We need a 42-circuit three-phase panelboard for offices, schools and small shops: 208Y/120 V from a 200 A feeder, on 225 A bus. Contractors want it complete, with a main breaker, eighteen two-pole 30 A branches and six single-pole 20 A ones, spread evenly over the phases. Plan on 12,000 a year and a factory cost near $600, breakers included.

It hangs on the wall in corridors and store rooms, dry and indoors. Framing is at 406 mm centres. Keep it within 600 mm wide, 1400 high and 175 deep, everything included, and under 50 kg so that two people can lift it. Trolleys go past, so nothing may stand more than 5 mm proud of the front. The door must lock, open to at least 100°, and leave the panel at IP20 while it is open. Walls are never flat: bolting up can pull a box a millimetre out of true, and the insides must still line up with the front.

The feeder comes up from below, in copper up to 4/0 AWG, and electricians want 150 mm of straight room where each of its phase and neutral cables lands. Branch wires are 14 to 6 AWG. One half-inch conduit enters at the top; other entries are cut on site. It's a sub-panel, so neutral stays insulated from earth. Someone must be able to change one branch breaker, power off, without disturbing the others. Sites have up to 10 kA of fault current. UL 67, UL 50 and UL 489 apply.

**Design reasoning**

**What the numbers ask for**

Eighteen two-pole and six single-pole breakers make 42 poles, 14 on each phase. Up to 250 V, UL 67 wants 19.1 mm through air and 31.8 mm over surfaces between bare phases, or a barrier, and 12.7 mm to earthed metal. At 10 kA I take a first peak of 17 kA for the forces between bars.

**Fitting 42 poles on the wall**

I set the pole pitch at 25.4 mm. One column would be 1067 mm high. With a main breaker of 181 mm and 150 mm of cable room at each end it comes to about 1550 mm, over the 1400 allowed. Two facing columns of 21 take 533 mm. The main could stand beside them, but it is 105 mm wide and would push a 514 mm cabinet to 619, over the 600. So the main goes underneath, where the feeder arrives.

Depth is the next squeeze. The main is 84.5 mm tall over its crown, a branch 60. On the branches' seat the main would reach through the door. I sink it 28 mm on a hat-shaped pan. Otherwise the whole cabinet grows from 156 to 184 mm, past the 175.

**Three bars behind two columns**

Each row has one connector feeding the two poles that face each other, in the order A, B, C. That gives seven connectors a phase and 14 poles on each. Two-pole breakers span adjacent rows, so they always see two phases.

The outer bars stand 50 mm either side of the middle. Their connectors run in to line screws at 6.5 mm from it, so a centre bar level with the others would hit the connectors' collars. I set it 23 mm further back, which leaves 20.7 mm from the screws' tips to its face. Where air alone is too short, moulded PBT barriers stand between the phases. Each is 25.1 mm long at the 25.4 pitch and is located by its own connector, so errors of length do not add up.

The bars are 25 x 6 copper: 225 A / 150 mm² = 1.5 A/mm², and 2.0 beside the 6.6 mm bolt hole. Copper straps of 15.8 x 6 link them to the main at 2.1 A/mm² for 200 A, and 3.6 beside a bolt hole. Two bars 55 mm apart push each other at the peak with 2e-7 x 17,000² x 0.277 / 0.055 = 290 N at each end support. These supports are pressed from BMC, with gussets to the middle pad.

Branches could plug onto jaws or be bolted. I bolt them: an M5 screw with a captive conical washer keeps its pressure without relying on a jaw's spring. The breaker's other end hooks 2.8 mm under the rail's flange. With trim and dead front off and its wires undone, one screw a pole frees a breaker. It slides outward off the flange, then comes forward.

**504,000 poles a year**

The cost aim settles the trip. $600 over 42 poles is $14 each even if everything else were free, so a sensor and circuit board in every pole is out. Each pole gets a bimetal for overload and a steel magnet round it for short circuits. Either draws an armature that releases a latched cradle. One spring, at 3.0 N/mm and 8.5 mm of stretch, pulls with 26 N. It holds the blade shut, and throws it open once the cradle falls, even if the handle is held. In two-pole breakers a GRP bar keys two cams, so that one falling cradle unlatches the other pole.

All poles share case, cover and mechanism; only the bimetal and its braid differ between 20 and 30 A. Case and cover are moulded in BMC, a thermoset that does not melt beside an arc. At this volume moulds and progressive dies pay, so the mouldings carry draft and cored pockets.

**The main**

Three poles at 35 mm leave only 15 mm between the 20 mm feeder lugs, so moulded barriers part them and end in fins 8 mm long. One crossbar moves all three contact arms. A toggle with two springs throws it, because a hand-speed closing would let the contacts hover and burn. At their middle the tips part by 21 sin 17.3° + 31 sin 12.7° = 13 mm. Six steel plates a pole split the arc. A nickel-silver heater beside each bimetal gives it enough warmth to trip: at 135% of the rating it bends a calculated 2.1 mm, and tripping takes 0.5 + 0.8 + 0.55 = 1.85 at most.

**A flush front that still opens wide**

Hinge knuckles of 9.2 mm on the face would break the 5 mm limit. The pins therefore sit behind the trim, 13 mm outside the opening, and a gooseneck carries the door round the trim's edge. Its crook lands on that edge at 120°. The latch's bezel stands only 2.2 mm proud, and its die-cast catch bites 4 mm behind the stop strip. A key turns a cam into the catch's way.

The goosenecks need notches in the stop strip, which would open the wiring gutter to fingers. A folded hood closes each notch. Behind the door a dead front of three covers on two side rails leaves only breaker faces exposed, with 0.4 to 0.5 mm round them, and two 7 mm holes for a handle lock.

**Sheet, and where the weight goes**

Box and dead front are 1.5 mm steel, about 18 kg. In 2 mm they would gain 6 kg and take an estimated 45 kg to 51, over the limit. Trim and door stay at 2 mm for flatness. At 12,000 a year the large sheets suit a punching turret and a brake, without dies of their own. Most smaller sheet parts get dies. Drawn and tapped collars give the thin sheet four threads.

The chassis, two Z rails with everything on them, stands on four M6 studs between nuts. It can move 1.5 mm back, to the end of the studs' thread, and 1.5 mm forward before the dead front meets the trim's strips. The dead front is fixed to the chassis, so windows and breakers move together.

Neutral and earth parts are tinned aluminium, which is cheaper than copper and has room here. The neutral plate, 50 x 4, carries 1.0 A/mm² at 200 A, and 1.3 between a pair of screw holes. It has 42 branch terminals on insulating posts. The earth bar has 25, one for each of the 24 circuits and one for the feeder's earth wire.

Screws, nuts, studs, dowels, the lock, the copper braids and the conduit fittings are bought.

**Putting it together**

The box is welded, and takes its studs and earth bar. On the bench the bars go on the lower support, the barriers are stacked up them, and upper support, connectors and straps follow. Then come rails, pan, brackets, neutral, main and branches. The chassis drops onto its studs, the dead front is screwed on, and the finished front goes on with eight screws.

**Check against the brief**

- Size: met, 514 x 1271 x 156 mm, over the conduit stub and the lock.
- Proud of the front: met, 4.4 mm at the lock.
- Mass: estimated 45 kg; to be weighed.
- Circuits and phase balance: met, 14 poles a phase.
- 200 A main, 225 A bus: sized as above; heating to be tested.
- Door: met, 120°, with a key lock.
- IP20, door open: the largest opening is the latch's strike window, 10.6 x 21.5 mm, too small for a 12.5 mm ball. To be tested with the jointed finger.
- Framing: met, wall holes 406 mm apart.
- Box out of true: met, 1.5 mm either way.
- Feeder room: met, 178 mm below the main's lugs and 165 above the neutral's, whose cable can also come straight up the side gutter.
- Wire sizes: met, with 14.5 mm cable holes for 4/0 AWG, which is 13.4 mm across, and branch lugs that open 5.4 mm under their M6 clamping screws for the 4.7 mm of 6 AWG.
- Conduit: met, a 22.2 mm hole in the top.
- Neutral insulated: met, on BMC posts, 15 mm through air from the rails where UL 67 wants 12.7.
- Changing one breaker: met, with trim and dead front off.
- Cost: not costed; parts, tooling and labour have to be priced against the $600 before release. Thermal-magnetic poles, shared pole parts, aluminium neutral and turret-punched sheet serve it.
- 10 kA and the UL standards: not met yet and still to be tested; this is the weak spot. The branch bimetals carry the whole fault current, and their arc chutes have no splitter plates. The main's contacts, at an estimated 15 N, may lift from about 6 kA peak. Holding them at 17 kA would take 15 x (17 / 6)² = 120 N a pole, more than the toggle can throw, so before release the arms must be made to blow open and stay open until the breaker has tripped. A 20 A pole may lose its calibration after a fault right at its lug. That stays open: it needs a heavier bimetal, or a chute with splitter plates that cuts the energy. In UL 489's own test 1.2 m of wire holds the energy to an estimated 155 kA²s, under the 185 that heat the bimetal to 450 °C.

One more compromise comes from the pitch: line straps of neighbouring poles lie only 12.8 mm apart over the underside of a two-pole breaker (25.2 − 12.4). That misses the 31.8 mm, so before release each pole's case needs ribs that lengthen the path to that, and the row barriers need room for them. The model still lacks these ribs, the room for them, the main's blow-open arms and the 20 A pole's cure. Trip currents and handle forces are calculated and still have to be measured.

design.py (build123d, millimetres) builds the pieces and their assembly, and ends with product, the parts list, where each made piece names the folder of its shop programs. Its other words: bodies: what moves as one, the first standing still; joins: how the copies of a body hold; joints: a tree, each at 0 in the pose drawn; stops: copies that meet at the end of a range; loops: pins that close a linkage; followers: pushed along until they touch; springs: their two ends; order: each copy with the way it comes from, and how far; show: about six seconds of the product at work; stands: false if it is held, hung or bolted down; mounted: what a wall, door or bench holds; slings: cloth or cord fast to two bodies; yearly: how many are made in a year; spec: the ratings, loads, sizes and flows of such a product; tools: tool points with their payload; harnesses: wires and cables with their ends, holds and runs, cut to length. Part 1 of 5:

FILE: design.py
"""42-circuit three-phase panelboard: 208Y/120 V, 225 A bus, 200 A main breaker at the bottom, bolt-on branches."""
from collections import namedtuple
from math import acos, asin, atan2, cos, degrees, dist, hypot, radians, sin, tan

from build123d import *


CUT, SIDES = Mode.SUBTRACT, (-1, 1)

# ---- Holes for fasteners; a tapped hole is drawn at its thread's size
M3, M4, M5, M6, M12 = 3, 4, 5, 6, 12
CLEAR_M3, CLEAR_M4, CLEAR_M5, CLEAR_M6 = 3.4, 4.4, 5.5, 6.6
CLINCH_M5, CLINCH_M6 = 6.4, 8.7
CLEAR_42, CLEAR_48 = 4.6, 5.3  # tapping screws 4.2 and 4.8, which go into mouldings
COLLARS = {M4: 1.5, M5: 1.7}  # heights of drawn and tapped collars, which give sheet steel four threads

# ---- Cabinet. The trim's face is y = 0.
WIDTH, HEIGHT = 514, 1225
MID = HEIGHT / 2
BOX_D = 150
SHEET, BEND = 1.5, 1.5  # gauge and inner radius of all folded steel
HALF = SHEET / 2
TRIM_T = 2
BACK = TRIM_T + BOX_D
BOX_FLANGE, END_FLANGE = 32, 20
WALL_HOLE, WALL_HOLES = 9, [(x, z) for x in (-203, 203) for z in (-559, 559)]
SCREW_INSET, SCREW_ROWS, TRIM_HOLE = 17.5, 457.2, 9
SIDE_SCREWS = [(s * (WIDTH / 2 - SCREW_INSET), k * SCREW_ROWS) for s in SIDES for k in (-1, 0, 1)]
TRIM_SCREWS = SIDE_SCREWS + [(0, s * (MID - SCREW_INSET)) for s in (1, -1)]
CONDUIT_X, CONDUIT_Y, CONDUIT_TOP = 184, 105, 46
CONDUIT_D, CONDUIT_BORE, CONDUIT_THREAD, CONDUIT_HOLE = 18, 15.8, 21.3, 22.2
CONNECTOR_H, CONNECTOR_SEAT, CONNECTOR_SCREW = 23, 3, 14
CONNECTOR_NIPPLE, CONNECTOR_BOSS, CONDUIT_NUT_H = 10, 13, 3

# ---- Door, hinges and latch
OPENING_W, OPENING_H, OPENING_R, DOOR_GAP = 254, 952.5, 7, 2
STOP_LAP = 12.7
STOP_X, STOP_Z = OPENING_W / 2 - STOP_LAP, OPENING_H / 2 - STOP_LAP
END_STOP_LEG = 12.7
STOP_W, LATCH_STRIP_W, HINGE_STRIP_W, STOP_LEG = 28, 38, 62, 16.5
HINGE_X, HINGE_Y = 140, 6.6
HINGE_L, HINGE_PITCH, HINGE_NOTCH, NECK_R, LEAF_FOOT = 51, 341, 58, 16.2, 35
HINGE_RIBS, RIB_D, RIB_H, RIB_SHIFT = (-11, 11), 9, 1.4, 5.5
HINGE_T, HINGE_PIN_D, KNUCKLE_BORE, FRAME_LEAF_W = 2, 5, 5.2, 22
BARREL_D, BARREL_L, TONGUE_TAIL, TONGUE_ROOT = 8, HINGE_L / 3 - 0.4, 1.4, 4
NECK_BEND = BARREL_D / 2
HINGE_ZS = [k * HINGE_PITCH for k in (-1, 0, 1)]
NOTCH_END, GUARD_DEPTH, GUARD_FOOT = HINGE_X + FRAME_LEAF_W + 1, 23.5, 15
DOOR_SWING = 120
LATCH_X, LATCH_W, LATCH_H, BEZEL = -97, 32, 92, 2.2
TUB_W, TUB_H, TUB_D, LATCH_BACK = 26, 86, 8.6, 15.5
LATCH_WALL, LATCH_FLOOR, LOCK_L = 2, 13.7, 12
LEVER_W, LEVER_L = 21.2, 37
LEVER_PIVOT, LEVER_SWING, LEVER_HUB, LEVER_PIN_D, LEVER_PEG_D = (0.4, -7), 42, 2.3, 2, 4  # y and z on the latch
PEG_ROOT_W, PEG_ROOT_T, PEG_ROOT_L, LEVER_PAD = 10, 4.3, 6.5, 1.1
CATCH_Y, CATCH_T, CATCH_TRAVEL, CATCH_SLOPE, RAMP_Z = TUB_D + 0.2, 3.7, 5.4, 30, (-10, 4)
FINGER_POCKET = (-11, 11, -10.6, 41)
NOSE_TIP, NOSE_Z = -24.3, (-13.5, 4)
NOSE_FACE, NOSE_SLOT = TRIM_T + SHEET + 0.7, (NOSE_Z[0] - 0.6, NOSE_Z[1] + 0.6)  # four coats of paint take 0.24 of the 0.7
NOSE_BEVEL = [(NOSE_TIP + (y - NOSE_FACE - 0.5) * tan(radians(CATCH_SLOPE)), y) for y in (NOSE_FACE + 0.4, CATCH_Y + CATCH_T)]
CATCH_SPRING = [(x, CATCH_Y + 2.2, 9) for x in (-4, 13.1)]
CATCH_GUIDES, CATCH_RAILS = [(-11, 11, 14.7), (-11, -6.3, -17.4), (5.6, 11, -13.6)], [(-11, 3.5, -11.4), (-11, 11, 5.4)]  # x from and to, z
STRIKE_WINDOW, STRIKE_PLAY = 12, 2
LATCH_SCREWS = [(0, 25), (0, -36.2)]
LOCK_Z = -23.5
LOCK_FLATS, LOCK_NUT_H, CAM_SQUARE, CAM_T = 10.5, 2.5, 6, 2
CAM_BACK = -LOCK_L - 0.1 - CAM_T
NAME_PLATE, NAME_PLATE_Z = (74, 25.4), 1067
CARD, SLEEVE_H, SLEEVE_RIM, DIRECTORY_Z, FILM = (114, 213), 190, 4, 863, 0.4

# ---- Chassis
PITCH, ROWS, ROWS_Z = 25.4, 21, 686.7
ROW_ZS = [ROWS_Z + (ROWS // 2 - k) * PITCH for k in range(ROWS)]
COLUMN_H = ROWS * PITCH
RAIL_Y, RAIL_DEPTH = 79, 60  # breaker seat, and from it to the back flange
RAIL_WEB, RAIL_EDGE, RAIL_EAR, RAIL_FOOT = 75.5, 86.9, 100, 47
RAIL_Z0, RAIL_STEP, RAIL_Z1 = 150, 1010, 1075
EAR_X = 90  # screws in the rails' front flanges
STUD_X, STUD_ZS = 61, (168, 995)
STUD_SEATS, STUD_SEAT_H = {M5: 18, M6: 22}, 2  # embossed in the box
STUDS = [(s * STUD_X, z) for s in SIDES for z in STUD_ZS]
BAR_W, BAR_T, BAR_X, BAR_Z0, BAR_Z1 = 25, 6, 50, 376, 975
BAR_Y, CENTRE_BAR_Y = 8.5, 31.5  # behind the breaker seat
FINGER_W, FINGER_T, FINGER_COLLAR, FINGER_BACK, LINE_X = 14, 3, 2, 18.5, 6.5
FINGER_Y, LINE_SCREWS = BAR_Y - FINGER_T, [(s * LINE_X, 0) for s in SIDES]
BARRIER_X, BARRIER_FLOOR, BARRIER_L, TONGUE = BAR_X - BAR_W / 2 - 0.1, BAR_Y + BAR_T + 0.1, PITCH - 0.3, 8
SKIRT_H, SKIRT_T, SKIRT_GAP = 8, 2, 2  # round the centre barrier's window
BASE_H, BASE_T, BASE_FLOOR, BASE_PAD, BASE_POCKET = 20, 9, 4, 22, 12
BASE_ZS = [ROWS_Z + s * (COLUMN_H + BASE_H) / 2 for s in SIDES]
STRAP_W, STRAP_Z0, STRAP_Z1, LAP_Z = 15.8, 336, 398, 388
BRACKET_ZS, BRACKET_W, BRACKET_WEB, BRACKET_HOLES = (185, 992), 34, 13, (-9, 9)
DRAFT, COVE = 0.6, 0.6  # mouldings: degrees, and the radius of inside corners

# ---- Neutral and ground
NEUTRAL_Z, NEUTRAL_W, NEUTRAL_T, POST_H = 1050, 50, 4, 30
NEUTRAL_Y = RAIL_Y + RAIL_DEPTH - POST_H - NEUTRAL_T
NEUTRAL_TIER, NEUTRAL_LUG_X = 18, 128
FEEDER_LUG_L, FEEDER_LUG_W, FEEDER_LUG_H = 17, 20, 35
LUG_SEAT, LUG_SINK, LUG_SCREW_HEAD, LUG_SCREW_L = 8.2, 10, 9.3, 20
PEG_SHEAR_D, PEG_SHEAR_H = 6, 1.6
LUG_PEGS = [(NEUTRAL_LUG_X + s * ((FEEDER_LUG_W + PEG_SHEAR_D) / 2 + 0.2), z) for s in SIDES for z in (-7.2, 7.2)]
TERMINAL_PITCH, TERMINAL_W, TERMINAL_H = 9, 10, 14
WIRE_HOLE, WIRE_HEIGHT, CABLE_HOLE, CABLE_HEIGHT = 6.2, 4.7, 14.5, 15.2
NEUTRAL_WAYS, GROUND_WAYS = 21, 25
GROUND_X, GROUND_Z = -200, 330

# ---- Dead front
COVER_Y, END_COVER_Y = 20, 27
SIDE_X, SIDE_Y0, SIDE_Y1, SIDE_EDGE, SIDE_SCREW_X = 112.5, 23.2, 45.5, 135, 126  # the rails end 1.4 before the breakers' wire ports
FRONT_Z0, FRONT_Z1 = 166, 1057
WINDOW_X = (19.3, 77.1)
BRANCH_COVER_H, BRANCH_LIP = 560, 13
MAIN_COVER_TOP, TOP_COVER_FOOT = 399, 974
END_STEP, END_LIP = END_COVER_Y - COVER_Y, 14
MAIN_WINDOW, MAIN_HOLES = (96, 92), (75.5, -4.5)
NUMBER_W, NUMBER_ROWS = 12.7, 7
COVER_SCREW_Y, BRANCH_SCREW_Y, BRANCH_FLANGE = 37.3, 32, 20.8
BRANCH_COVER_ZS = [ROWS_Z + k * 225 for k in (-1, 0, 1)]
MAIN_COVER_ZS, TOP_COVER_ZS = (215, 380), (1008, 1042)

# ---- Branch pole: X from its line end, Y up from its seat, Z across it from the middle
POLE_X, POLE_L, POLE_H, POLE_W, SHOULDER = 13.4, 76.2, 60, 25.2, 57
FACE_X, BEVEL_X, FACE_BEVEL = (6.3, 63.3), 31, 2
POLE_WALL, POLE_SPLIT, POLE_FLOOR, POLE_SLOT = 2.5, 5, 10.4, -5  # wall, parting, inside of both floors, foot of the slots
POLE_RIVETS, RIVET_D, RIVET_SINK = [(6, 5), (70.7, 11.5), (4.6, 52.6), (61.2, 53)], 2.5, 1.7
SPIGOTS, SPIGOT_D, SPIGOT_H, SPIGOT_SLOT = POLE_RIVETS[:2], 5.4, 1.5, 0.4
HANDLE_PIVOT, HANDLE_R, HANDLE_W, HANDLE_T, SHROUD_R, THROW = (25, 52), 21, 9.6, 6, 8.5, 15
TIE_R = 17.5
TRUNNION_D, TRUNNION_L, TIE_PIN_D, RESET = 3, 2.7, 2, 2  # RESET: degrees past OFF
FORK_GAP, PEG_R, PEG_LEAN, PEG_D = 5.8, 13, 9, 2
LEG_T, TOE_R, TOE_LEAN, TOE_D = 2.5, 18.5, 2, 4
COPPER, STRIP_W, STEEL = 1.5, 6.6, 1
CONTACT_X, CONTACT_Y, CONTACT_D, CONTACT_T = 16, 10, 5, 1.5
LINE_TOP, HOOD_X, HOOD_TOP = CONTACT_Y + CONTACT_D / 2, CONTACT_X - 1, 16.5  # the line strap's end, and the hood over it
BLADE_LEGS, BLADE_BEND, BLADE_EYE, BLADE_LEAN, BLADE_VEE = (-3.85, 5.75), 1.2, 5.4, 33, 104
BLADE_HEEL, BLADE_HEEL_R, BLADE_SHOULDER = (21, 9), 1.5, (17.6, 27.6)  # when closed
BLADE_HOOK, BLADE_MID = (CONTACT_X + CONTACT_T + COPPER / 2, 17), sum(BLADE_LEGS) / 2
CRADLE_PIVOT, CRADLE_POST, CRADLE_HOOK, CRADLE_FALL, CRADLE_LIFT = (11, 22.5), 4, (24, 42), 20, 3.2
KICKER_Y, HOOK_EYE, CRADLE_HUB = (30.5, 37), 1.8, 8
ARMATURE_PIVOT, ARMATURE_W, ARMATURE_SWING, ARMATURE_POST = (43.5, 50.5), 13.2, 4, 3.1
CURL_R = ARMATURE_POST / 2 + 0.05
SILL_R, LATCH_WINDOW, LATCH_BITE = 22.5, (5, 4.5), 0.7
TRIP_CAM_AXIS, TRIP_CAM_D, TRIP_CAM_HUB, TRIP_CAM_L, TRIP_CAM_TIP, TRIP_CAM_LEAN = (37.2, 48), 6.8, 7.6, 12, 2.6, 16.5
TRIP_BAR_SIZE, TRIP_BAR_PRESS, TRIP_BAR_L = (3, 4), 0.04, 9
BIMETAL_X, BIMETAL_T, BIMETAL_TIP, BIMETAL_ROOT, FLAG_Y, FLAG_Z = 51.8, 1.2, 12.2, (52, 55.5), 21.3, 7
BIMETAL_W = {30: 8.6, 20: 8}  # by the pole's amps
MAGNET_Y, MAGNET_T, DIMPLE_D, DIMPLE_H, LOAD_NOTCH = (24.5, 40.5), 2, 3.2, 0.7, 1.3
BIMETAL_BACK = BIMETAL_X + BIMETAL_T
BRAID_ENDS, BRAID_WAYS, BRAID_L = ((22.5, 29, 8.2), (56, FLAG_Y, 8.6)), (0, 90), 44  # an arch with 11 of slack
CHUTE_X, CHUTE_Y, OPEN_STOP_X = (19, 35), (2.7, 16), 39.5
POLE_LUG, POLE_LUG_SIZE, LUG_FLOOR, LUG_ROOF = (69.1, 22.3), (9, 16, 9.8), 2.9, 9.8
CALIBRATION, LOAD_W, LOAD_JOG, LOAD_COLLAR = (61.6, 43.2), 10.6, 4, 1.3

# ---- Main breaker: X along it toward the bars, Y across it, Z up from its seat
MAIN_Y, MAIN_Z = 107, 277
MAIN_ENDS, MAIN_W, MAIN_PITCH = (-100, 81.5), 104.6, 35
MAIN_SPLIT, MAIN_SHOULDER, MAIN_FACE, MAIN_CROWN, MAIN_WALL = 36, 78, 81, 84.5, 3
MAIN_POLES = [k * MAIN_PITCH for k in (-1, 0, 1)]
MAIN_ROOM, MAIN_TERMINAL, MAIN_BARRIER, MAIN_BOLT_SEAT, MAIN_LAP, HOOD_Z = (-72, 55), 67, 60, 48, 2.6, 73.5
MAIN_LUG_X, TERMINAL_POCKET, CONDUCTOR_TAIL, BACK_SHEET = -89, 21.4, 8, (38, 25)
LUG_FIN_L, LUG_FIN_T, LUG_GRIP_Z, LUG_ROOM = 8, 4, 25, FEEDER_LUG_W + 3.4
MAIN_BOLTS = [(x, s * MAIN_PITCH / 2) for x in (-82, 65) for s in SIDES]
MAIN_COVER_SCREWS = [(x, s * MAIN_PITCH / 2) for x in (-92.5, 75.5) for s in SIDES]
COVER_EAR_L, COVER_EAR_W, COVER_EAR_FLOOR, KEY_HOLE = 23, 13, 5, 3
CHUTE_BOSSES, LAP_SPAN = [(52.5, s * MAIN_PITCH / 2) for s in SIDES], (18, 19.8)
PAN_H, PAN_HOLES, PAN_TONGUE = 142, (-50, 50), (-45, 45, -90)
CONDUCTOR_Z, CONDUCTOR_W, CONDUCTOR_T = 13.5, 18, 4
CONDUCTOR_TOP = CONDUCTOR_Z + CONDUCTOR_T
BUS_SCREW, BIMETAL_SCREW, HEATER_SCREW = CONDUCTOR_SCREWS = (46, 0), (-60.5, 0), (-76, 0)
HEATER_W, HEATER_TOP, HEATER_HOLE = 12, 38, 4.3
SHUNT_W, SHUNT_T, SHUNT_BEND, SHUNT_LAP = 22, 4, 3, 10
TIP_X, TIP_L, TIP_T = 28, 10, 2
CROSSBAR_AXIS, CROSSBAR_SWING, ARM_T, ARM_TAIL, ARM_WIPE = (-24, 27.5), 17.3, 6, (-27, -10), 4.6
PIN_D, SMALL_PIN_D, PIN_PLAY, PIN_PRESS, STUD_PRESS, SPACER_D, SPACER_WALL = 4, 3, 0.15, 0.03, 0.07, 6, 0.9
JOURNAL_D, LINK_PIN_R, CONTACT_SPRING, TAIL_BRIDGE, BRIDGE_Z = 12, 21, (32, 11.5), (-3, 6), 3  # from the crossbar's axis
YOKE_PIVOT, YOKE_ON, YOKE_OFF, KNOB_LEAN = (-6, 49), -23, 17, -7
YOKE_W, YOKE_LEG, YOKE_TOP, YOKE_WING, RESET_PIN, RESET_RAMP = 26.8, 5, 26.7, 8.5, (-11.5, 18), 45
YOKE_TOE, YOKE_TOE_R, YOKE_BLOCKED, KNOB_SCREW = 19, 2, 10, (3.5, 0)
RESET_PIN_HEAD, RESET_PIN_SET = (6, 1.2), (4.5, 1.2)  # its two heads, across and high
HOOK_HOLE, HOOK_WEB = 3.2, 2.6
KNOB_T, KNOB_TAPER, KNOB_W, KNOB_R, SHIELD_R, SHIELD_SPREAD = 10, 5, 11, 50, 32, 53
SHIELD_W, SHIELD_T = 26.4, 1.5
FRAME_W, FRAME_Z, FRAME_SCREWS, FRAME_COLLAR, FRAME_PIN_L = 30.2, 12, [(-9, 0), (4, 0)], 1.4, 30
MAIN_CRADLE_PIVOT, MAIN_CRADLE_T, MAIN_CRADLE_HUB, MAIN_CRADLE_RISE = (8, 57), 2.5, 4.6, 15
TOGGLE_TOP, UPPER_LINK, LOWER_LINK, LINK_EYE, TOGGLE_SPRING_Y = (-7.2, 55.5), 16.4, 12.2, 4.3, 7.4
UPPER_LINK_Y, LOWER_LINK_Y, LOWER_EYE, KNEE_D, LINK_STOP = 2.15, 3.9, 3.6, 5, (-1, 63)
KNEE_PIN_L, KNEE_GROOVE_D, KNEE_GROOVE_W, STUD_FLANGE_D, STUD_FLANGE_T = 21, 3.3, 1.8, 7.5, 0.55
MAIN_LATCH_PIVOT, MAIN_LATCH_SWING, MAIN_LATCH_EDGE, MAIN_LATCH_BITE, SEAT_BORE = (-32.6, 52.5), 17, 5.2, 1.2, 3
TRIP_PIVOT, TRIP_SHAFT_D, TRIP_SWING, TRIP_BITE, TRIP_GAP, PROP_Y, PROP_W = (-60, MAIN_SPLIT), 8, 7, 0.8, 0.5, -10.8, 8
MAIN_LATCH_LIFT, LATCH_STOP_X, TRIP_LIP = 3, (-58.3, -55.3), 2.7  # degrees that a reset lifts the tongue, and the rib that stops it
INSERT_D, INSERT_L, ARMATURE_RIVET_D, GROUND_OFF = 4.5, 4.8, 2, 0.05
MAIN_BIMETAL_W, MAIN_BIMETAL_T, HEATER_GAP = 11.5, 1.2, 1
TRIP_MAGNET_T, TRIP_MAGNET_LEG, TRIP_MAGNET_BACK, TRIP_MAGNET_SPAN, TRIP_ARMATURE_H = 3, 4.3, 7, 27, 8
TRIP_ARMATURE_X, TRIP_BIMETAL_X, TRIP_SCREW_Z = -8.2, 6, 21  # from the trip bar's axis
TRIP_SPRING = [(TRIP_PIVOT[0] + 6.5, PROP_Y, z) for z in (44, MAIN_CRADLE_PIVOT[1] - GROUND_OFF)]
ARC_X, ARC_L, ARC_W, ARC_ZS, ARC_TABS = 38.5, 27, 24, [24 + 5 * k for k in range(6)], (-9.5, 4.5)
TAB_W, TAB_HOLE, STAKE_W, STAKE_H = 3, 3.4, 5.4, 0.6
CHEEK_T, CHEEK_TOP, CHEEK_BEVEL, VENT_Z = 1, 55, 5, 50

# Each column from the top: nine two-pole breakers of 30 A and three single-pole ones of 20 A.
COLUMN = [(row, 2) for row in range(0, 18, 2)] + [(row, 1) for row in range(18, ROWS)]
SWITCHED_OFF = [(-1, 10)]  # side and first row


# ---- Sketches and points

def front(y):
    """Sketch plane of x and z; it extrudes toward -y."""
    return Plane.XZ.offset(-y)


def plan(z):
    return Plane.XY.offset(z)


def flank(x):
    return Plane.YZ.offset(x)


def turned(point, angle, centre=(0, 0)):
    """A point given from a centre, turned about it."""
    c, s = cos(radians(angle)), sin(radians(angle))
    return centre[0] + c * point[0] - s * point[1], centre[1] + s * point[0] + c * point[1]


def less(point, origin):
    return (point[0] - origin[0], point[1] - origin[1], *point[2:])


def heading(start, end):
    return degrees(atan2(end[1] - start[1], end[0] - start[0]))


def included(a, b, opposite):
    """The angle between two sides of a triangle."""
    return degrees(acos((a**2 + b**2 - opposite**2) / (2 * a * b)))


def outline(plane, corners):
    """A polygon; a corner's third number is its radius."""
    with BuildSketch(plane) as sketch:
        Polygon(*[c[:2] for c in corners], align=None)
        for radius in sorted({c[2] for c in corners if any(c[2:])}):
            vertices = sketch.vertices()
            fillet([min(vertices, key=lambda v: dist((v.X, v.Y), c[:2])) for c in corners if radius in c[2:]], radius)
    return sketch.sketch


def eased(corners, radius):
    """Gives this radius to the corners that have none of their own."""
    return [(*corner, radius)[:3] for corner in corners]


def rect(plane, x0, x1, y0, y1, radius=0):
    with BuildSketch(plane) as sketch, Locations(((x0 + x1) / 2, (y0 + y1) / 2)):
        if radius:
            RectangleRounded(abs(x1 - x0), abs(y1 - y0), radius)
        else:
            Rectangle(abs(x1 - x0), abs(y1 - y0))
    return sketch.sketch


def centred(plane, width, height, radius=0):
    return rect(plane, -width / 2, width / 2, -height / 2, height / 2, radius)


def discs(plane, diameter, centres=((0, 0),)):
    with BuildSketch(plane) as sketch, Locations(*centres):
        Circle(diameter / 2)
    return sketch.sketch


def hexagon(plane, across_flats):
    with BuildSketch(plane) as sketch:
        RegularPolygon(across_flats / 2, 6, major_radius=False)
    return sketch.sketch


def sector(plane, inner, outer, start, end):
    with BuildSketch(plane) as sketch:
        with BuildLine():
            for radius in (inner, outer):
                CenterArc((0, 0), radius, start, end - start)
            for angle in (start, end):
                Line(turned((inner, 0), angle), turned((outer, 0), angle))
        make_face()
    return sketch.sketch


def link(plane, start, r0, end, r1):
    """Two eyes and the tangents between them."""
    way, spread = heading(start, end), degrees(acos((r0 - r1) / dist(start, end)))
    first, second = ([turned((r, 0), way + s * spread, c) for s in (1, -1)] for c, r in ((start, r0), (end, r1)))
    with BuildSketch(plane) as sketch:
        with BuildLine():
            ThreePointArc(first[0], turned((-r0, 0), way, start), first[1])
            Line(first[1], second[1])
            ThreePointArc(second[1], turned((r1, 0), way, end), second[0])
            Line(second[0], first[0])
        make_face()
    return sketch.sketch


def strip(plane, path, thick=SHEET, radius=BEND):
    """The section of bent sheet about its middle line; a corner's third number is its own inner radius."""
    ways = [heading(a, b) for a, b in zip(path, path[1:])]
    faces = {1: [], -1: []}
    for point, before, after in zip(path, ways[:1] + ways, ways + ways[-1:]):
        turn = (after - before + 180) % 360 - 180
        inner = point[2] if len(point) == 3 else radius
        for side, corners in faces.items():
            corner = turned((0, side * thick / 2 / cos(radians(turn / 2))), before + turn / 2, point)
            corners.append((*corner, inner + thick * (side * turn < 0)) if abs(turn) > 0.01 else corner)
    return outline(plane, faces[-1] + faces[1][::-1])


def drafted(sketch, amount, angle=DRAFT):
    """An extrusion whose walls lean in from the sketch by the draft angle."""
    solids = []
    for face in sketch.faces():
        pull = face.normal_at() * amount
        prism = Solid.extrude(face, pull)
        walls = [wall for wall in prism.faces() if abs(wall.normal_at().dot(pull.normalized())) < 0.01]
        solids.append(prism.draft(walls, Plane(face.center(), z_dir=pull), angle))
    return solids


def inside_corners(part):
    """The sharp hollow edges of a moulding."""
    normals = {}
    for face in part.faces():
        for edge in face.edges():
            normals.setdefault(edge, []).append(face.normal_at(edge @ 0.5))
    return ShapeList(edge for edge, n in normals.items() if n[0].dot(n[-1]) < 0.5 and part.is_inside(edge @ 0.5 + 0.05 * (n[0] - n[-1])))


def mirrored(half):
    """A path across x from the points of its right half."""
    return [(-p[0], *p[1:]) for p in half[::-1]] + half


def terminals(ways):
    return [(k - (ways - 1) / 2) * TERMINAL_PITCH for k in range(ways)]


def bar_fixings(ways):
    return [s * (terminals(ways)[-1] + 10) for s in SIDES]


# ---- Places that follow from the mechanisms

def swing_to(x, point, pivot):
    """The angle by which a point that hangs under its pivot swings to this x."""
    return degrees(asin((x - pivot[0]) / hypot(*point))) - heading((0, 0), point) - 90


PEG_ON, PEG_OFF, PEG_RESET = (turned((0, -PEG_R), a - PEG_LEAN, HANDLE_PIVOT) for a in (THROW, -THROW, -THROW - RESET))
BLADE_SWING, BLADE_RESET = (swing_to(OPEN_STOP_X - BLADE_HEEL_R - 0.1, less(BLADE_HEEL, PEG_ON), peg) for peg in (PEG_OFF, PEG_RESET))
TOE_OFF = turned((0, -TOE_R), -THROW - TOE_LEAN, HANDLE_PIVOT)
SILL_X, SILL_Y = turned((CURL_R, -SILL_R), -ARMATURE_SWING, ARMATURE_PIVOT)
LATCH_SPRING_FOOT = turned((CURL_R + STEEL + 0.1, -5.3), -ARMATURE_SWING, ARMATURE_PIVOT)
LATCH_SPRING = (LATCH_SPRING_FOOT, (BIMETAL_X - 2.2, LATCH_SPRING_FOOT[1]))
TRIP_CAM_NOSE = turned((0, -TRIP_CAM_L), TRIP_CAM_LEAN)
TRIP_CAM_SWING = swing_to(ARMATURE_PIVOT[0] + CURL_R - TRIP_CAM_TIP, TRIP_CAM_NOSE, TRIP_CAM_AXIS)


def blade_open(point):
    """Where a point of the closed blade lies when the breaker is off."""
    return turned(less(point, PEG_ON), BLADE_SWING, PEG_OFF)


def cradle_fallen(point):
    """Where a point of the latched cradle lies when the breaker has tripped."""
    return turned(less(point, CRADLE_PIVOT), -CRADLE_FALL, CRADLE_PIVOT)


WIPE = ARM_WIPE * (1 - LINK_PIN_R / (TIP_X - CROSSBAR_AXIS[0]))  # the crossbar turns on so far once the main's contacts touch
ARM_SWING = CROSSBAR_SWING - ARM_WIPE
LINK_PIN_ON, LINK_PIN = (turned((LINK_PIN_R, 0), a, CROSSBAR_AXIS) for a in (0, CROSSBAR_SWING))


def knee_over(pin):
    """Where the main's toggle links meet."""
    fold = included(UPPER_LINK, dist(TOGGLE_TOP, pin), LOWER_LINK)
    return turned((UPPER_LINK, 0), heading(TOGGLE_TOP, pin) - fold, TOGGLE_TOP)


KNEE_ON, KNEE = knee_over(LINK_PIN_ON), knee_over(LINK_PIN)
LINK_SWING = heading(TOGGLE_TOP, KNEE_ON) - heading(TOGGLE_TOP, KNEE)
TOGGLE_HOOK = turned((0, YOKE_TOP + SHEET + 0.4), YOKE_OFF, YOKE_PIVOT)  # inside the hook, which lies on the corners of the yoke's web
KNEE_HOOK = turned((-KNEE_GROOVE_D / 2, 0), heading(KNEE, TOGGLE_HOOK), KNEE)
STOP_PIN = turned((MAIN_CRADLE_HUB + PIN_D / 2, 8), 0, MAIN_CRADLE_PIVOT)
SPRING_SEATS = [turned((CONTACT_SPRING[0] - LINK_PIN_R, 0), ARM_SWING, LINK_PIN), turned(CONTACT_SPRING, CROSSBAR_SWING, CROSSBAR_AXIS)]


# ---- Box

GROUND_STUDS = [(GROUND_X, GROUND_Z + z) for z in bar_fixings(GROUND_WAYS)]


def make_box():
    """The studs' heads lie behind embossed seats, clear of the wall."""
    x = WIDTH / 2 - HALF
    with BuildPart() as box:
        extrude(strip(plan(0), mirrored([(x, BOX_D - HALF), (x, HALF), (WIDTH / 2 - BOX_FLANGE, HALF)])), MID, both=True)
        extrude(discs(front(SHEET), CLINCH_M6, SIDE_SCREWS), SHEET, mode=CUT)
        extrude(discs(front(BOX_D), WALL_HOLE, WALL_HOLES), SHEET, mode=CUT)  # 8 mm wall anchors
        for size, studs in ((M6, STUDS), (M5, GROUND_STUDS)):
            seats = [less(stud, (0, MID)) for stud in studs]
            for face, mode in ((BOX_D - SHEET, Mode.ADD), (BOX_D, CUT)):
                add(drafted(discs(front(face), STUD_SEATS[size], seats), STUD_SEAT_H, 45), mode=mode)
            extrude(discs(front(BOX_D - STUD_SEAT_H), size, seats), SHEET, mode=CUT)
    return box.part


def make_bottom_end_wall():
    """A pan whose side and back flanges are spot welded inside the box; the front flange carries a trim screw."""
    x, corner = WIDTH / 2 - SHEET - HALF, SHEET + BEND + 0.2
    with BuildPart() as wall:
        extrude(strip(front(corner), mirrored([(x, -HALF), (x, -END_FLANGE)])), 2 * corner + SHEET - BOX_D)
        back = BOX_D - SHEET - HALF
        extrude(strip(flank(0), [(BOX_D / 2, -HALF), (back, -HALF), (back, -END_FLANGE)]), x + HALF - corner, both=True)
        extrude(strip(flank(0), [(BOX_D / 2, -HALF), (HALF, -HALF), (HALF, -BOX_FLANGE)]), WIDTH / 2 - BOX_FLANGE - 0.5, both=True)
        extrude(discs(front(SHEET), CLINCH_M6, [(0, -SCREW_INSET)]), SHEET, mode=CUT)
    return wall.part


def make_top_end_wall():
    with BuildPart() as wall:
        add(make_bottom_end_wall())
        extrude(discs(plan(0), CONDUIT_HOLE, [(CONDUIT_X, CONDUIT_Y - TRIM_T)]), -SHEET, mode=CUT)  # trade size 1/2
    return wall.part


def make_conduit_connector():
    """Steel set-screw connector; its screw faces the wall."""
    with BuildPart() as connector:
        extrude(discs(plan(-CONNECTOR_NIPPLE), CONDUIT_THREAD), CONNECTOR_NIPPLE + CONNECTOR_H)
        extrude(discs(plan(0), 25), 2)
        extrude(discs(front(0), 9, [(0, CONNECTOR_SCREW)]), -CONNECTOR_BOSS)
        extrude(discs(front(0), M5, [(0, CONNECTOR_SCREW)]), -CONNECTOR_BOSS, mode=CUT)
        extrude(discs(plan(CONNECTOR_SEAT), CONDUIT_D), CONNECTOR_H, mode=CUT)
        extrude(discs(plan(-CONNECTOR_NIPPLE), CONDUIT_BORE), CONNECTOR_H, mode=CUT)
    return connector.part


def make_conduit_nut():
    with BuildPart() as nut:
        extrude(discs(plan(0), 29), CONDUIT_NUT_H)
        extrude(discs(plan(0), 5, [turned((15.5, 0), a) for a in range(0, 360, 60)]), CONDUIT_NUT_H, mode=CUT)
        Hole(CONDUIT_THREAD / 2)
    return nut.part


def make_conduit_stub():
    return make_tube(CONDUIT_D, CONDUIT_BORE, CONDUIT_TOP - CONNECTOR_SEAT)


# ---- Trim and door

def make_trim():
    with BuildPart() as trim:
        extrude(centred(front(0), WIDTH, HEIGHT, 2), -TRIM_T)
        extrude(centred(front(0), OPENING_W, OPENING_H, OPENING_R), -TRIM_T, mode=CUT)
        extrude(discs(front(0), TRIM_HOLE, TRIM_SCREWS), -TRIM_T, mode=CUT)
    return trim.part


def make_door():
    with BuildPart() as door:
        extrude(centred(front(0), OPENING_W - 2 * DOOR_GAP, OPENING_H - 2 * DOOR_GAP, OPENING_R - DOOR_GAP), -TRIM_T)
        extrude(rect(front(0), LATCH_X - TUB_W / 2 - 0.1, LATCH_X + TUB_W / 2 + 0.1, -TUB_H / 2 - 0.1, TUB_H / 2 + 0.1), -TRIM_T, mode=CUT)
    return door.part


def stop_angle(width):
    """Stiffens one side of the door's opening; its leg closes the gap to the dead front."""
    with BuildPart() as stop:
        extrude(strip(plan(0), [(width, HALF), (HALF, HALF), (HALF, STOP_LEG)]), STOP_Z + STOP_W, both=True)
    return stop.part


def make_latch_strip():
    """The catch snaps behind it through a window in the bend."""
    with BuildPart() as stop:
        add(stop_angle(LATCH_STRIP_W))
        extrude(rect(front(0), 0, SHEET + BEND, NOSE_Z[0] - STRIKE_PLAY, NOSE_Z[1] + STRIKE_PLAY), -STRIKE_WINDOW, mode=CUT)
        mirror(about=Plane.YZ, mode=Mode.REPLACE)
    return stop.part


def make_end_strip():
    with BuildPart() as stop:
        extrude(strip(flank(0), [(HALF, STOP_W), (HALF, HALF), (END_STOP_LEG, HALF)]), STOP_X - 0.3, both=True)
    return stop.part


def make_hinge_strip():
    """Its notches locate the hinges, whose leaves are welded straight to the trim."""
    with BuildPart() as stop:
        add(stop_angle(HINGE_STRIP_W))
        for z in HINGE_ZS:
            extrude(rect(front(0), 0, NOTCH_END - STOP_X, z - HINGE_NOTCH / 2, z + HINGE_NOTCH / 2), -STOP_LEG, mode=CUT)
    return stop.part


def make_hinge_guard():
    """A hood behind each notch of the hinge strip, which keeps fingers out of the wiring gutter while the gooseneck is swung out"""
    start, end, back, z = SHEET + BEND, NOTCH_END - STOP_X, GUARD_DEPTH + HALF, HINGE_NOTCH / 2 + HALF
    wall = end + BEND + HALF + 0.2
    with BuildPart() as guard:
        extrude(strip(flank(start), [(HALF, -z - GUARD_FOOT), (HALF, -z), (back, -z), (back, z), (HALF, z), (HALF, z + GUARD_FOOT)]), end - start)
        extrude(strip(plan(0), [(start, back), (wall, back), (wall, SHEET)]), z - HALF - BEND - 0.2, both=True)
    return guard.part


def make_frame_leaf():
    """Origin on the pin. Two outer knuckles."""
    bore, outside = KNUCKLE_BORE / 2, KNUCKLE_BORE / 2 + HINGE_T
    with BuildPart() as leaf:
        extrude(rect(plan(0), 0, FRAME_LEAF_W, -outside, -bore), HINGE_L / 2, both=True)
        extrude(sector(plan(0), bore, outside, -20, 270), HINGE_L / 2, both=True)
        extrude(centred(plan(0), 2 * (outside + HINGE_T), 3 * outside), HINGE_L / 6, both=True, mode=CUT)
    return leaf.part


TRIM_EDGE = (OPENING_W / 2 - HINGE_X, TRIM_T - HINGE_Y)  # from the hinge pin
CROOK_R = NECK_R - HINGE_T / 2 - NECK_BEND
CROOK = heading((0, 0), TRIM_EDGE) % 360 - DOOR_SWING + included(CROOK_R, hypot(*TRIM_EDGE), NECK_BEND)
CROOK_BEND = Plane(turned((CROOK_R, 0), CROOK), x_dir=turned((1, 0), CROOK - 90), z_dir=(0, 0, 1))


def neck_ribs(diameter):
    """Rings set off the hinge pin, so that the beads run out at both ends of the gooseneck."""
    with BuildPart() as ribs, Locations(*[(*turned((RIB_SHIFT, 0), 135), z) for z in HINGE_RIBS]):
        Torus(NECK_R + HINGE_T / 2 + RIB_H - RIB_SHIFT - RIB_D / 2, diameter / 2)
    return ribs.part


def gooseneck(trimming_stock=0):
    """Origin on the pin. It swings round the trim's edge, and its crook stops the open door there."""
    inside, outside, half = NECK_R - HINGE_T / 2, NECK_R + HINGE_T / 2, HINGE_L / 2 + trimming_stock
    foot = TRIM_EDGE[1] + HINGE_T
    heel = 180 - degrees(asin((foot + NECK_BEND) / (outside + NECK_BEND)))
    heel_centre = turned((outside + NECK_BEND, 0), heel)
    with BuildPart() as neck:
        extrude(discs(plan(0), 2 * outside), half, both=True)
        add(neck_ribs(RIB_D))
        extrude(sector(plan(0), inside, 2 * NECK_R, CROOK, heel), half, both=True, mode=Mode.INTERSECT)
        add(neck_ribs(RIB_D - 2 * HINGE_T), mode=CUT)
        extrude(sector(CROOK_BEND, NECK_BEND, NECK_BEND + HINGE_T, 0, 90), half, both=True)
        extrude(rect(CROOK_BEND, NECK_BEND, NECK_BEND + HINGE_T, -CROOK_R - TONGUE_TAIL - trimming_stock, 0), half, both=True)
        extrude(sector(Plane(heel_centre), NECK_BEND, NECK_BEND + HINGE_T, -90, heel - 180), half, both=True)
        extrude(rect(plan(0), -LEAF_FOOT - trimming_stock, heel_centre[0], TRIM_EDGE[1], foot), half, both=True)
    return neck.part


def make_door_leaf():
    """The gooseneck's leg is trimmed to a tongue between the knuckles."""
    with BuildPart() as leaf:
        add(gooseneck())
        for s in SIDES:
            extrude(centred(plan(s * BARREL_L / 2), 2 * BARREL_D, 2 * TONGUE_ROOT), s * HINGE_L, mode=CUT)
    return leaf.part


def make_hinge_barrel():
    """The middle knuckle, welded to the gooseneck's tongue."""
    with BuildPart() as barrel:
        extrude(discs(plan(0), BARREL_D), BARREL_L / 2, both=True)
        Hole(KNUCKLE_BORE / 2)
    return barrel.part


def finger_pocket():
    return drafted(rect(front(-BEZEL), *FINGER_POCKET, 1.2), LATCH_WALL - BEZEL - TUB_D)


def make_latch_body():
    (y, z), peg, slot, swing = LEVER_PIVOT, LEVER_PEG_D / 2, PEG_ROOT_W / 2 + 0.5, radians(LEVER_SWING)
    with BuildPart() as body:
        extrude(centred(front(0), LATCH_W, LATCH_H, 2), 1)
        add(drafted(centred(front(-1), LATCH_W, LATCH_H, 2), BEZEL - 1, 25))
        add(drafted(centred(front(0), TUB_W, TUB_H, 2.5), -TUB_D))
        add(finger_pocket(), mode=CUT)
        add(drafted(rect(front(TUB_D), *FINGER_POCKET[:2], -FINGER_POCKET[3], FINGER_POCKET[2] - LATCH_WALL, 1.2), TUB_D), mode=CUT)  # lock nut
        for screw, foot in zip(LATCH_SCREWS, (TUB_D, 0)):
            add(drafted(discs(front(LATCH_FLOOR), 6, [screw]), LATCH_FLOOR - foot, -DRAFT))
        fillet(inside_corners(body.part).filter_by(lambda edge: abs(edge.center().X) < 12 and abs(edge.center().Z) < 42), COVE)
        for screw, floor in zip(LATCH_SCREWS, (TUB_D - LATCH_WALL, 0)):
            add(drafted(discs(front(LATCH_FLOOR), 2.4, [screw]), LATCH_FLOOR - floor), mode=CUT)
        with BuildSketch(front(0)), Locations((0, LOCK_Z)):  # the cylinder's barrel with its two flats
            Circle(M12 / 2 + 0.1)
            Rectangle(LOCK_FLATS + 0.2, 2 * M12, mode=Mode.INTERSECT)
        extrude(amount=BEZEL, mode=CUT)
        extrude(rect(front(TUB_D), -slot, slot, z - PEG_ROOT_T / 2, z + (TUB_D - y) * tan(swing) + peg / cos(swing), COVE), LATCH_WALL, mode=CUT)  # stops the lever's peg
        add(drafted(rect(front(TUB_D), -14, -7.4, *NOSE_SLOT, COVE), TUB_D - NOSE_FACE + 1.2), mode=CUT)  # the catch's nose
        extrude(discs(flank(0), LEVER_PIN_D, [LEVER_PIVOT]), LATCH_W, both=True, mode=CUT)
    return body.part


def lever_bore(side):
    return drafted(discs(flank(0), LEVER_PIN_D + 0.15), side * LEVER_W / 2, -DRAFT)


def make_latch_lever():
    """Origin on its pin. Pulled out at the top, it lifts its peg against the catch's ramp."""
    side, back = LEVER_W / 2, -LEVER_PIVOT[0]
    with BuildPart() as lever:
        extrude(rect(front(back), -side, side, -LEVER_HUB, LEVER_L, 0.8), LATCH_WALL)
        add(drafted(centred(front(back), LEVER_W, 2 * LEVER_HUB, 0.8), back - LEVER_HUB))
        add(drafted(rect(front(back), 1.5 - side, side - 1.5, 0, 0.75 * LEVER_L, 0.8), -LEVER_PAD))
        add(drafted(centred(front(LEVER_HUB), PEG_ROOT_W, PEG_ROOT_T, 0.8), LEVER_HUB - PEG_ROOT_L))
        add(drafted(discs(front(LEVER_HUB), LEVER_PEG_D), LEVER_HUB + 0.3 - back - LATCH_FLOOR))
        for s in SIDES:
            add(lever_bore(s), mode=CUT)
    return lever.part


def nose_coring():
    with BuildPart() as hollow:
        add(drafted(rect(front(CATCH_Y + CATCH_T), NOSE_TIP + 5.6, NOSE_TIP + 8.3, NOSE_Z[0] + LATCH_WALL, NOSE_Z[1] - LATCH_WALL, 1), 6, 2))
        fillet(hollow.edges().group_by(Axis.Y)[0], COVE)
    return hollow.part


def make_latch_catch():
    """Slides behind the tub; its bevelled nose snaps behind the stop strip. Even dry, the door shuts with 15 N and the lever pulls with 9 N."""
    back, (low, high), (seat, _, z), slope = CATCH_Y + CATCH_T, NOSE_Z, CATCH_SPRING[0], radians(CATCH_SLOPE)
    stop, top, heel = -CATCH_SPRING[1][0], z + 4.8, LOCK_Z + 7
    end = -stop - CATCH_TRAVEL
    plate = [(stop, heel), (-4.2, heel), (-4.2, -12.7), (end, -12.7), (end, z - 2.3), (seat, z - 2.3, 0), (seat, z + 2.3, 0), (end, z + 2.3), (end, top), (stop, top)]
    ramp = [(LEVER_PEG_D / 2 / cos(slope) - (height - LEVER_PIVOT[1]) * tan(slope), height) for height in RAMP_Z]
    with BuildPart() as catch:
        add(drafted(outline(front(back), eased(plate, COVE)), CATCH_T))
        add(drafted(rect(front(back), NOSE_TIP, stop + 1, low, high), back - NOSE_FACE, 1))
        extrude(outline(plan(low), [(-14.3, CATCH_Y, COVE), (0, CATCH_Y), (0, 0), (-14.5, 0)]), high - low, dir=(0, 0, 1), mode=CUT)
        extrude(outline(plan(low), [*NOSE_BEVEL, (NOSE_BEVEL[0][0], back)]), high - low, mode=CUT)
        add(nose_coring(), mode=CUT)
        add(drafted(outline(front(back), eased([*ramp, *((-9, height) for height in RAMP_Z[::-1])], COVE)), CATCH_T, -DRAFT), mode=CUT)
    return catch.part


def nose_slot():
    """The catch's way out of the latch cover."""
    (low, high), deep = NOSE_SLOT, CATCH_Y + CATCH_T + 0.3
    with BuildPart() as slot:
        extrude(outline(flank(-TUB_W / 2), [(TRIM_T, low), (deep, low + 0.2, COVE), (deep, high - 0.2, COVE), (TRIM_T, high)]), 2, both=True)
    return slot.part


def make_latch_cover():
    """Its rim clamps the door against the bezel; its ribs guide the catch."""
    behind = CATCH_Y + CATCH_T + 0.2
    with BuildPart() as cover:
        add(drafted(centred(front(TRIM_T), TUB_W + 3.4, TUB_H + 3.4, 3), TRIM_T - LATCH_BACK))
        fillet(cover.edges().group_by(Axis.Y)[-1], 1.8)
        add(drafted(centred(front(TRIM_T), TUB_W + 0.4, TUB_H + 0.4, 1.5), TRIM_T - LATCH_FLOOR), mode=CUT)
        for y, ribs in ((CATCH_Y, CATCH_GUIDES), (behind, CATCH_RAILS)):
            for start, end, z in ribs:
                add(drafted(rect(front(LATCH_FLOOR), start, end, z - 0.7, z + 0.7, 0.5), LATCH_FLOOR - y))
        fillet(inside_corners(cover.part), COVE)
        add(nose_slot(), mode=CUT)
        extrude(discs(front(LATCH_BACK), 15.5, [(0, LOCK_Z)]), LATCH_BACK - LATCH_FLOOR, mode=CUT)
        extrude(discs(front(LATCH_BACK), 3.2, LATCH_SCREWS), LATCH_BACK - LATCH_FLOOR, mode=CUT)
    return cover.part


def make_lock_barrel():
    with BuildPart() as barrel:
        with BuildSketch():
            Circle(M12 / 2)
            Rectangle(LOCK_FLATS, 2 * M12, mode=Mode.INTERSECT)
        extrude(amount=-LOCK_L)
        add(drafted(discs(plan(0), 17.5), 1.5, 30))
        Hole(4.55)
    return barrel.part


def make_lock_plug():
    end = CAM_BACK + CAM_T
    with BuildPart() as plug:
        extrude(discs(plan(end), 9), 1.55 - end)
        extrude(discs(plan(1.55), 12), 0.6)
        extrude(centred(plan(end), CAM_SQUARE, CAM_SQUARE), -CAM_T)
        extrude(discs(plan(CAM_BACK), M4), 7.5, mode=CUT)
        extrude(centred(plan(2.15), 7, 1.6), -6, mode=CUT)  # keyway
    return plug.part


def make_lock_cam():
    """Turned upright, it stands in the way of the catch's heel."""
    with BuildPart() as cam:
        extrude(link(plan(0), (0, 0), 6.3, (7.3, 0), 3), CAM_T)
        extrude(centred(plan(0), CAM_SQUARE + 0.1, CAM_SQUARE + 0.1), CAM_T, mode=CUT)
    return cam.part


def make_name_plate():
    with BuildPart() as plate:
        extrude(centred(front(0), *NAME_PLATE), 1.5)
    return plate.part


def make_directory_card():
    """Origin on its lower edge."""
    with BuildPart() as card:
        extrude(rect(front(0), -CARD[0] / 2, CARD[0] / 2, 0, CARD[1]), -0.3)
    return card.part


def sleeve_pocket(y, play):
    x = CARD[0] / 2 + 0.3 + play
    return drafted(rect(front(y), -x, x, -play, CARD[1]), -0.5, 45)


def make_directory_sleeve():
    """A shallow clear pocket with an adhesive rim, open at the top for the card."""
    x = CARD[0] / 2 + SLEEVE_RIM
    with BuildPart() as sleeve:
        extrude(rect(front(0), -x, x, -SLEEVE_RIM, SLEEVE_H), -FILM)
        add(sleeve_pocket(FILM, 0.5))
        add(sleeve_pocket(0, 0.3), mode=CUT)
        split(bisect_by=plan(SLEEVE_H), keep=Keep.BOTTOM)
    return sleeve.part


# ---- Chassis

def make_right_rail():
    """Z section. Breakers hook over the narrow part of the front flange; the web is cut down under the neutral."""
    web, back = RAIL_WEB + HALF, RAIL_DEPTH + HALF
    ears = [*BASE_ZS, *(MAIN_Z + z for z in PAN_HOLES), *(z + dz for z in BRACKET_ZS for dz in BRACKET_HOLES)]
    collars = [(EAR_X, z - RAIL_Z0) for z in ears]  # drawn and tapped
    with BuildPart() as rail:
        extrude(strip(plan(0), [(RAIL_EAR, HALF), (web, HALF), (web, back), (RAIL_FOOT, back)]), RAIL_Z1 - RAIL_Z0)
        extrude(rect(front(SHEET), RAIL_EDGE, RAIL_EAR, *(ROWS_Z + s * COLUMN_H / 2 - RAIL_Z0 for s in SIDES)), SHEET, mode=CUT)
        extrude(rect(plan(RAIL_STEP - RAIL_Z0), RAIL_FOOT, RAIL_EAR, 0, RAIL_DEPTH - 12), RAIL_Z1 - RAIL_STEP, mode=CUT)
        extrude(discs(front(SHEET), M5 + SHEET, collars), -COLLARS[M5])
        extrude(discs(front(0), M5, collars), -SHEET - COLLARS[M5], mode=CUT)
        extrude(discs(front(RAIL_DEPTH), 7, [(STUD_X, z - RAIL_Z0) for z in STUD_ZS]), -SHEET, mode=CUT)
        extrude(discs(front(RAIL_DEPTH), CLEAR_48, [(STUD_X, NEUTRAL_Z - RAIL_Z0)]), -SHEET, mode=CUT)
    return rail.part


def make_left_rail():
    with BuildPart() as rail:
        add(make_right_rail())
        mirror(about=Plane.YZ, mode=Mode.REPLACE)
    return rail.part

def make_bus_base():
    """Spans the rails; the three bars are screwed to the pads on its back.

    Two gussets brace the middle pad: at 17 kA peak, two bars push each other apart with 290 N on each base.
    """
    pad, pocket = BASE_PAD / 2, BASE_POCKET / 2
    slope = mirrored([(pad - 2, CENTRE_BAR_Y - BASE_FLOOR), (BAR_X - pad + 2, BAR_Y - BASE_FLOOR), (BAR_X - pad + 2, 0)])
    with BuildPart() as base:
        for s in SIDES:
            add(drafted(rect(front(0), -BAR_X, BAR_X, s * (pocket - 3), s * (pocket + 1.8)), -CENTRE_BAR_Y, 1))
        extrude(outline(plan(0), slope), BASE_H, both=True, mode=Mode.INTERSECT)
        add(drafted(centred(front(0), 2 * RAIL_EAR - 4, BASE_H, 2), BASE_T, 1))
        for x, y in ((-BAR_X, BAR_Y), (0, CENTRE_BAR_Y), (BAR_X, BAR_Y)):
            add(drafted(rect(front(0), x - pad, x + pad, -BASE_H / 2, BASE_H / 2, 2), -y, 1))
            add(drafted(discs(front(y - BASE_FLOOR), 11.5, [(x, 0)]), y - BASE_FLOOR + BASE_T, -1), mode=CUT)
            add(drafted(discs(front(y), CLEAR_M5, [(x, 0)]), BASE_FLOOR, -1), mode=CUT)
        for s in SIDES:
            add(drafted(rect(front(-BASE_T), s * (pad + 1), s * (BAR_X - pad - 1), -pocket, pocket, 2), BASE_FLOOR - BASE_T, 1), mode=CUT)
            add(drafted(rect(front(-BASE_T), s * (BAR_X + pad + 1), s * (EAR_X - 10), -pocket, pocket, 2), BASE_FLOOR - BASE_T, 1), mode=CUT)
        add(drafted(discs(front(0), CLEAR_M5, [(-EAR_X, 0), (EAR_X, 0)]), BASE_T, -1), mode=CUT)
    return base.part


def phase_bar(phase):
    """Seven connectors and both bases are screwed to it, the centre bar's connectors from behind; the main's strap laps its foot."""
    with BuildPart() as bar:
        extrude(rect(front(0), -BAR_W / 2, BAR_W / 2, 0, BAR_Z1 - BAR_Z0), -BAR_T)
        for diameter, heights in ((CLEAR_M5 if phase == 1 else M5, ROW_ZS[phase::3]), (M5, BASE_ZS)):
            extrude(discs(front(0), diameter, [(0, z - BAR_Z0) for z in heights]), -BAR_T, mode=CUT)
        extrude(discs(front(0), CLEAR_M6, [(0, LAP_Z - BAR_Z0)]), -BAR_T, mode=CUT)
    return bar.part


def make_bar_a():
    return phase_bar(0)


def make_bar_b():
    return phase_bar(1)


def make_bar_c():
    return phase_bar(2)


def make_outer_connector():
    """Drawn collars give the line screws a diameter of thread."""
    with BuildPart() as finger:
        extrude(rect(front(0), -BAR_X - 10, 16, -FINGER_W / 2, FINGER_W / 2, 2), -FINGER_T)
        extrude(discs(front(0), CLEAR_M5, [(-BAR_X, 0)]), -FINGER_T, mode=CUT)
        extrude(discs(front(FINGER_T), M5 + FINGER_T, LINE_SCREWS), -FINGER_COLLAR)
        extrude(discs(front(0), M5, LINE_SCREWS), -FINGER_T - FINGER_COLLAR, mode=CUT)
    return finger.part


def make_centre_connector():
    """A C that reaches back to the centre bar; its collars stand inward."""
    deep = CENTRE_BAR_Y - FINGER_Y
    near, far = FINGER_T / 2, deep - FINGER_T / 2
    with BuildPart() as finger:
        extrude(strip(plan(0), [(-14, near), (FINGER_BACK, near), (FINGER_BACK, far), (-9, far)], FINGER_T, 3), FINGER_W / 2, both=True)
        for y, inward, screws in ((0, -1, LINE_SCREWS), (deep, 1, [(0, 0)])):
            extrude(discs(front(y), M5 + FINGER_T, screws), inward * (FINGER_T + FINGER_COLLAR))
            extrude(discs(front(y), M5, screws), inward * (FINGER_T + FINGER_COLLAR), mode=CUT)
    return finger.part


def bar_rooms():
    """What the outer bars take from a barrier's walls."""
    return [room for s in SIDES for u in SIDES
            for room in drafted(rect(front(BARRIER_FLOOR), s * (BARRIER_X - 0.1), s * 69, u * (PITCH / 2 - 3.5), u * (PITCH / 2 + 3)), BAR_T + 0.2)]


def barrier(*ribs):
    """One row's channel. Its wall ends lie before the outer bars and its floor tongues behind them.

    It is shorter than the pitch and its own connector locates it, so that errors of length do not add up.
    """
    floor, z = BARRIER_FLOOR, BARRIER_L / 2
    with BuildPart() as channel:
        extrude(centred(front(floor), 2 * BARRIER_X, BARRIER_L), -2)
        extrude(centred(front(floor), 2 * (BARRIER_X + TONGUE), 16), -2)
        for s in SIDES:
            add(drafted(rect(front(floor), -66, 66, s * z, s * (z - 2.4)), floor))
            add(drafted(rect(front(floor), -9.5, 9.5, s * z, s * (z - 2.4)), floor + 8))  # fin between line screws
            add(drafted(rect(front(floor), s * 33.5, s * 35.5, 1 - z, z - 1), floor))  # wall between strap and bar
        for x in ribs:
            add(drafted(rect(front(floor), x - 1, x + 1, 1 - z, z - 1), floor - BAR_Y))
        add(bar_rooms(), mode=CUT)
        fillet(inside_corners(channel.part).filter_by_position(Axis.X, 1 - BARRIER_X, BARRIER_X - 1), COVE)
    return channel.part


def make_outer_barrier():
    """The connector passes through a notch, and a rib backs its free end."""
    with BuildPart() as channel:
        add(barrier(2 * LINE_X))
        add(drafted(rect(front(0), -37, -32, -FINGER_W / 2 - 0.3, FINGER_W / 2 + 0.3), -BAR_Y), mode=CUT)
    return channel.part


def connector_window(y, margin=0):
    z = FINGER_W / 2 + 0.2 + margin
    return rect(front(y), -9.5 - margin, FINGER_BACK + FINGER_T / 2 + 0.3 + margin, -z, z, margin)


def make_centre_barrier():
    """The connector passes through a window. The skirt behind the floor keeps it 31.8 over the surface from the outer bars (UL 67)."""
    back = BARRIER_FLOOR + 2
    with BuildPart() as channel:
        add(barrier())
        add(drafted(connector_window(back, SKIRT_GAP + SKIRT_T), -SKIRT_H))
        add(drafted(connector_window(back, SKIRT_GAP), -SKIRT_H, -DRAFT), mode=CUT)
        fillet(inside_corners(channel.part).filter_by_position(Axis.Y, back - 0.1, back + 0.1), COVE)
        extrude(connector_window(BAR_Y + BAR_T), -3, mode=CUT)
    return channel.part


def make_outer_strap():
    """Flat and cranked from the main's pitch to the bars'. Origin at the lap, which is bolted through."""
    x = MAIN_PITCH - BAR_X
    with BuildPart() as strap:
        extrude(strip(front(0), [(x, STRAP_Z0 - LAP_Z), (x, -27.5), (0, -11), (0, STRAP_Z1 - LAP_Z)], STRAP_W, 4), BAR_T / 2, both=True)
        extrude(discs(front(0), CLEAR_M6), BAR_T, both=True, mode=CUT)
        extrude(discs(front(0), M6, [(x, MAIN_Z + MAIN_TERMINAL - LAP_Z)]), BAR_T, both=True, mode=CUT)
    return strap.part
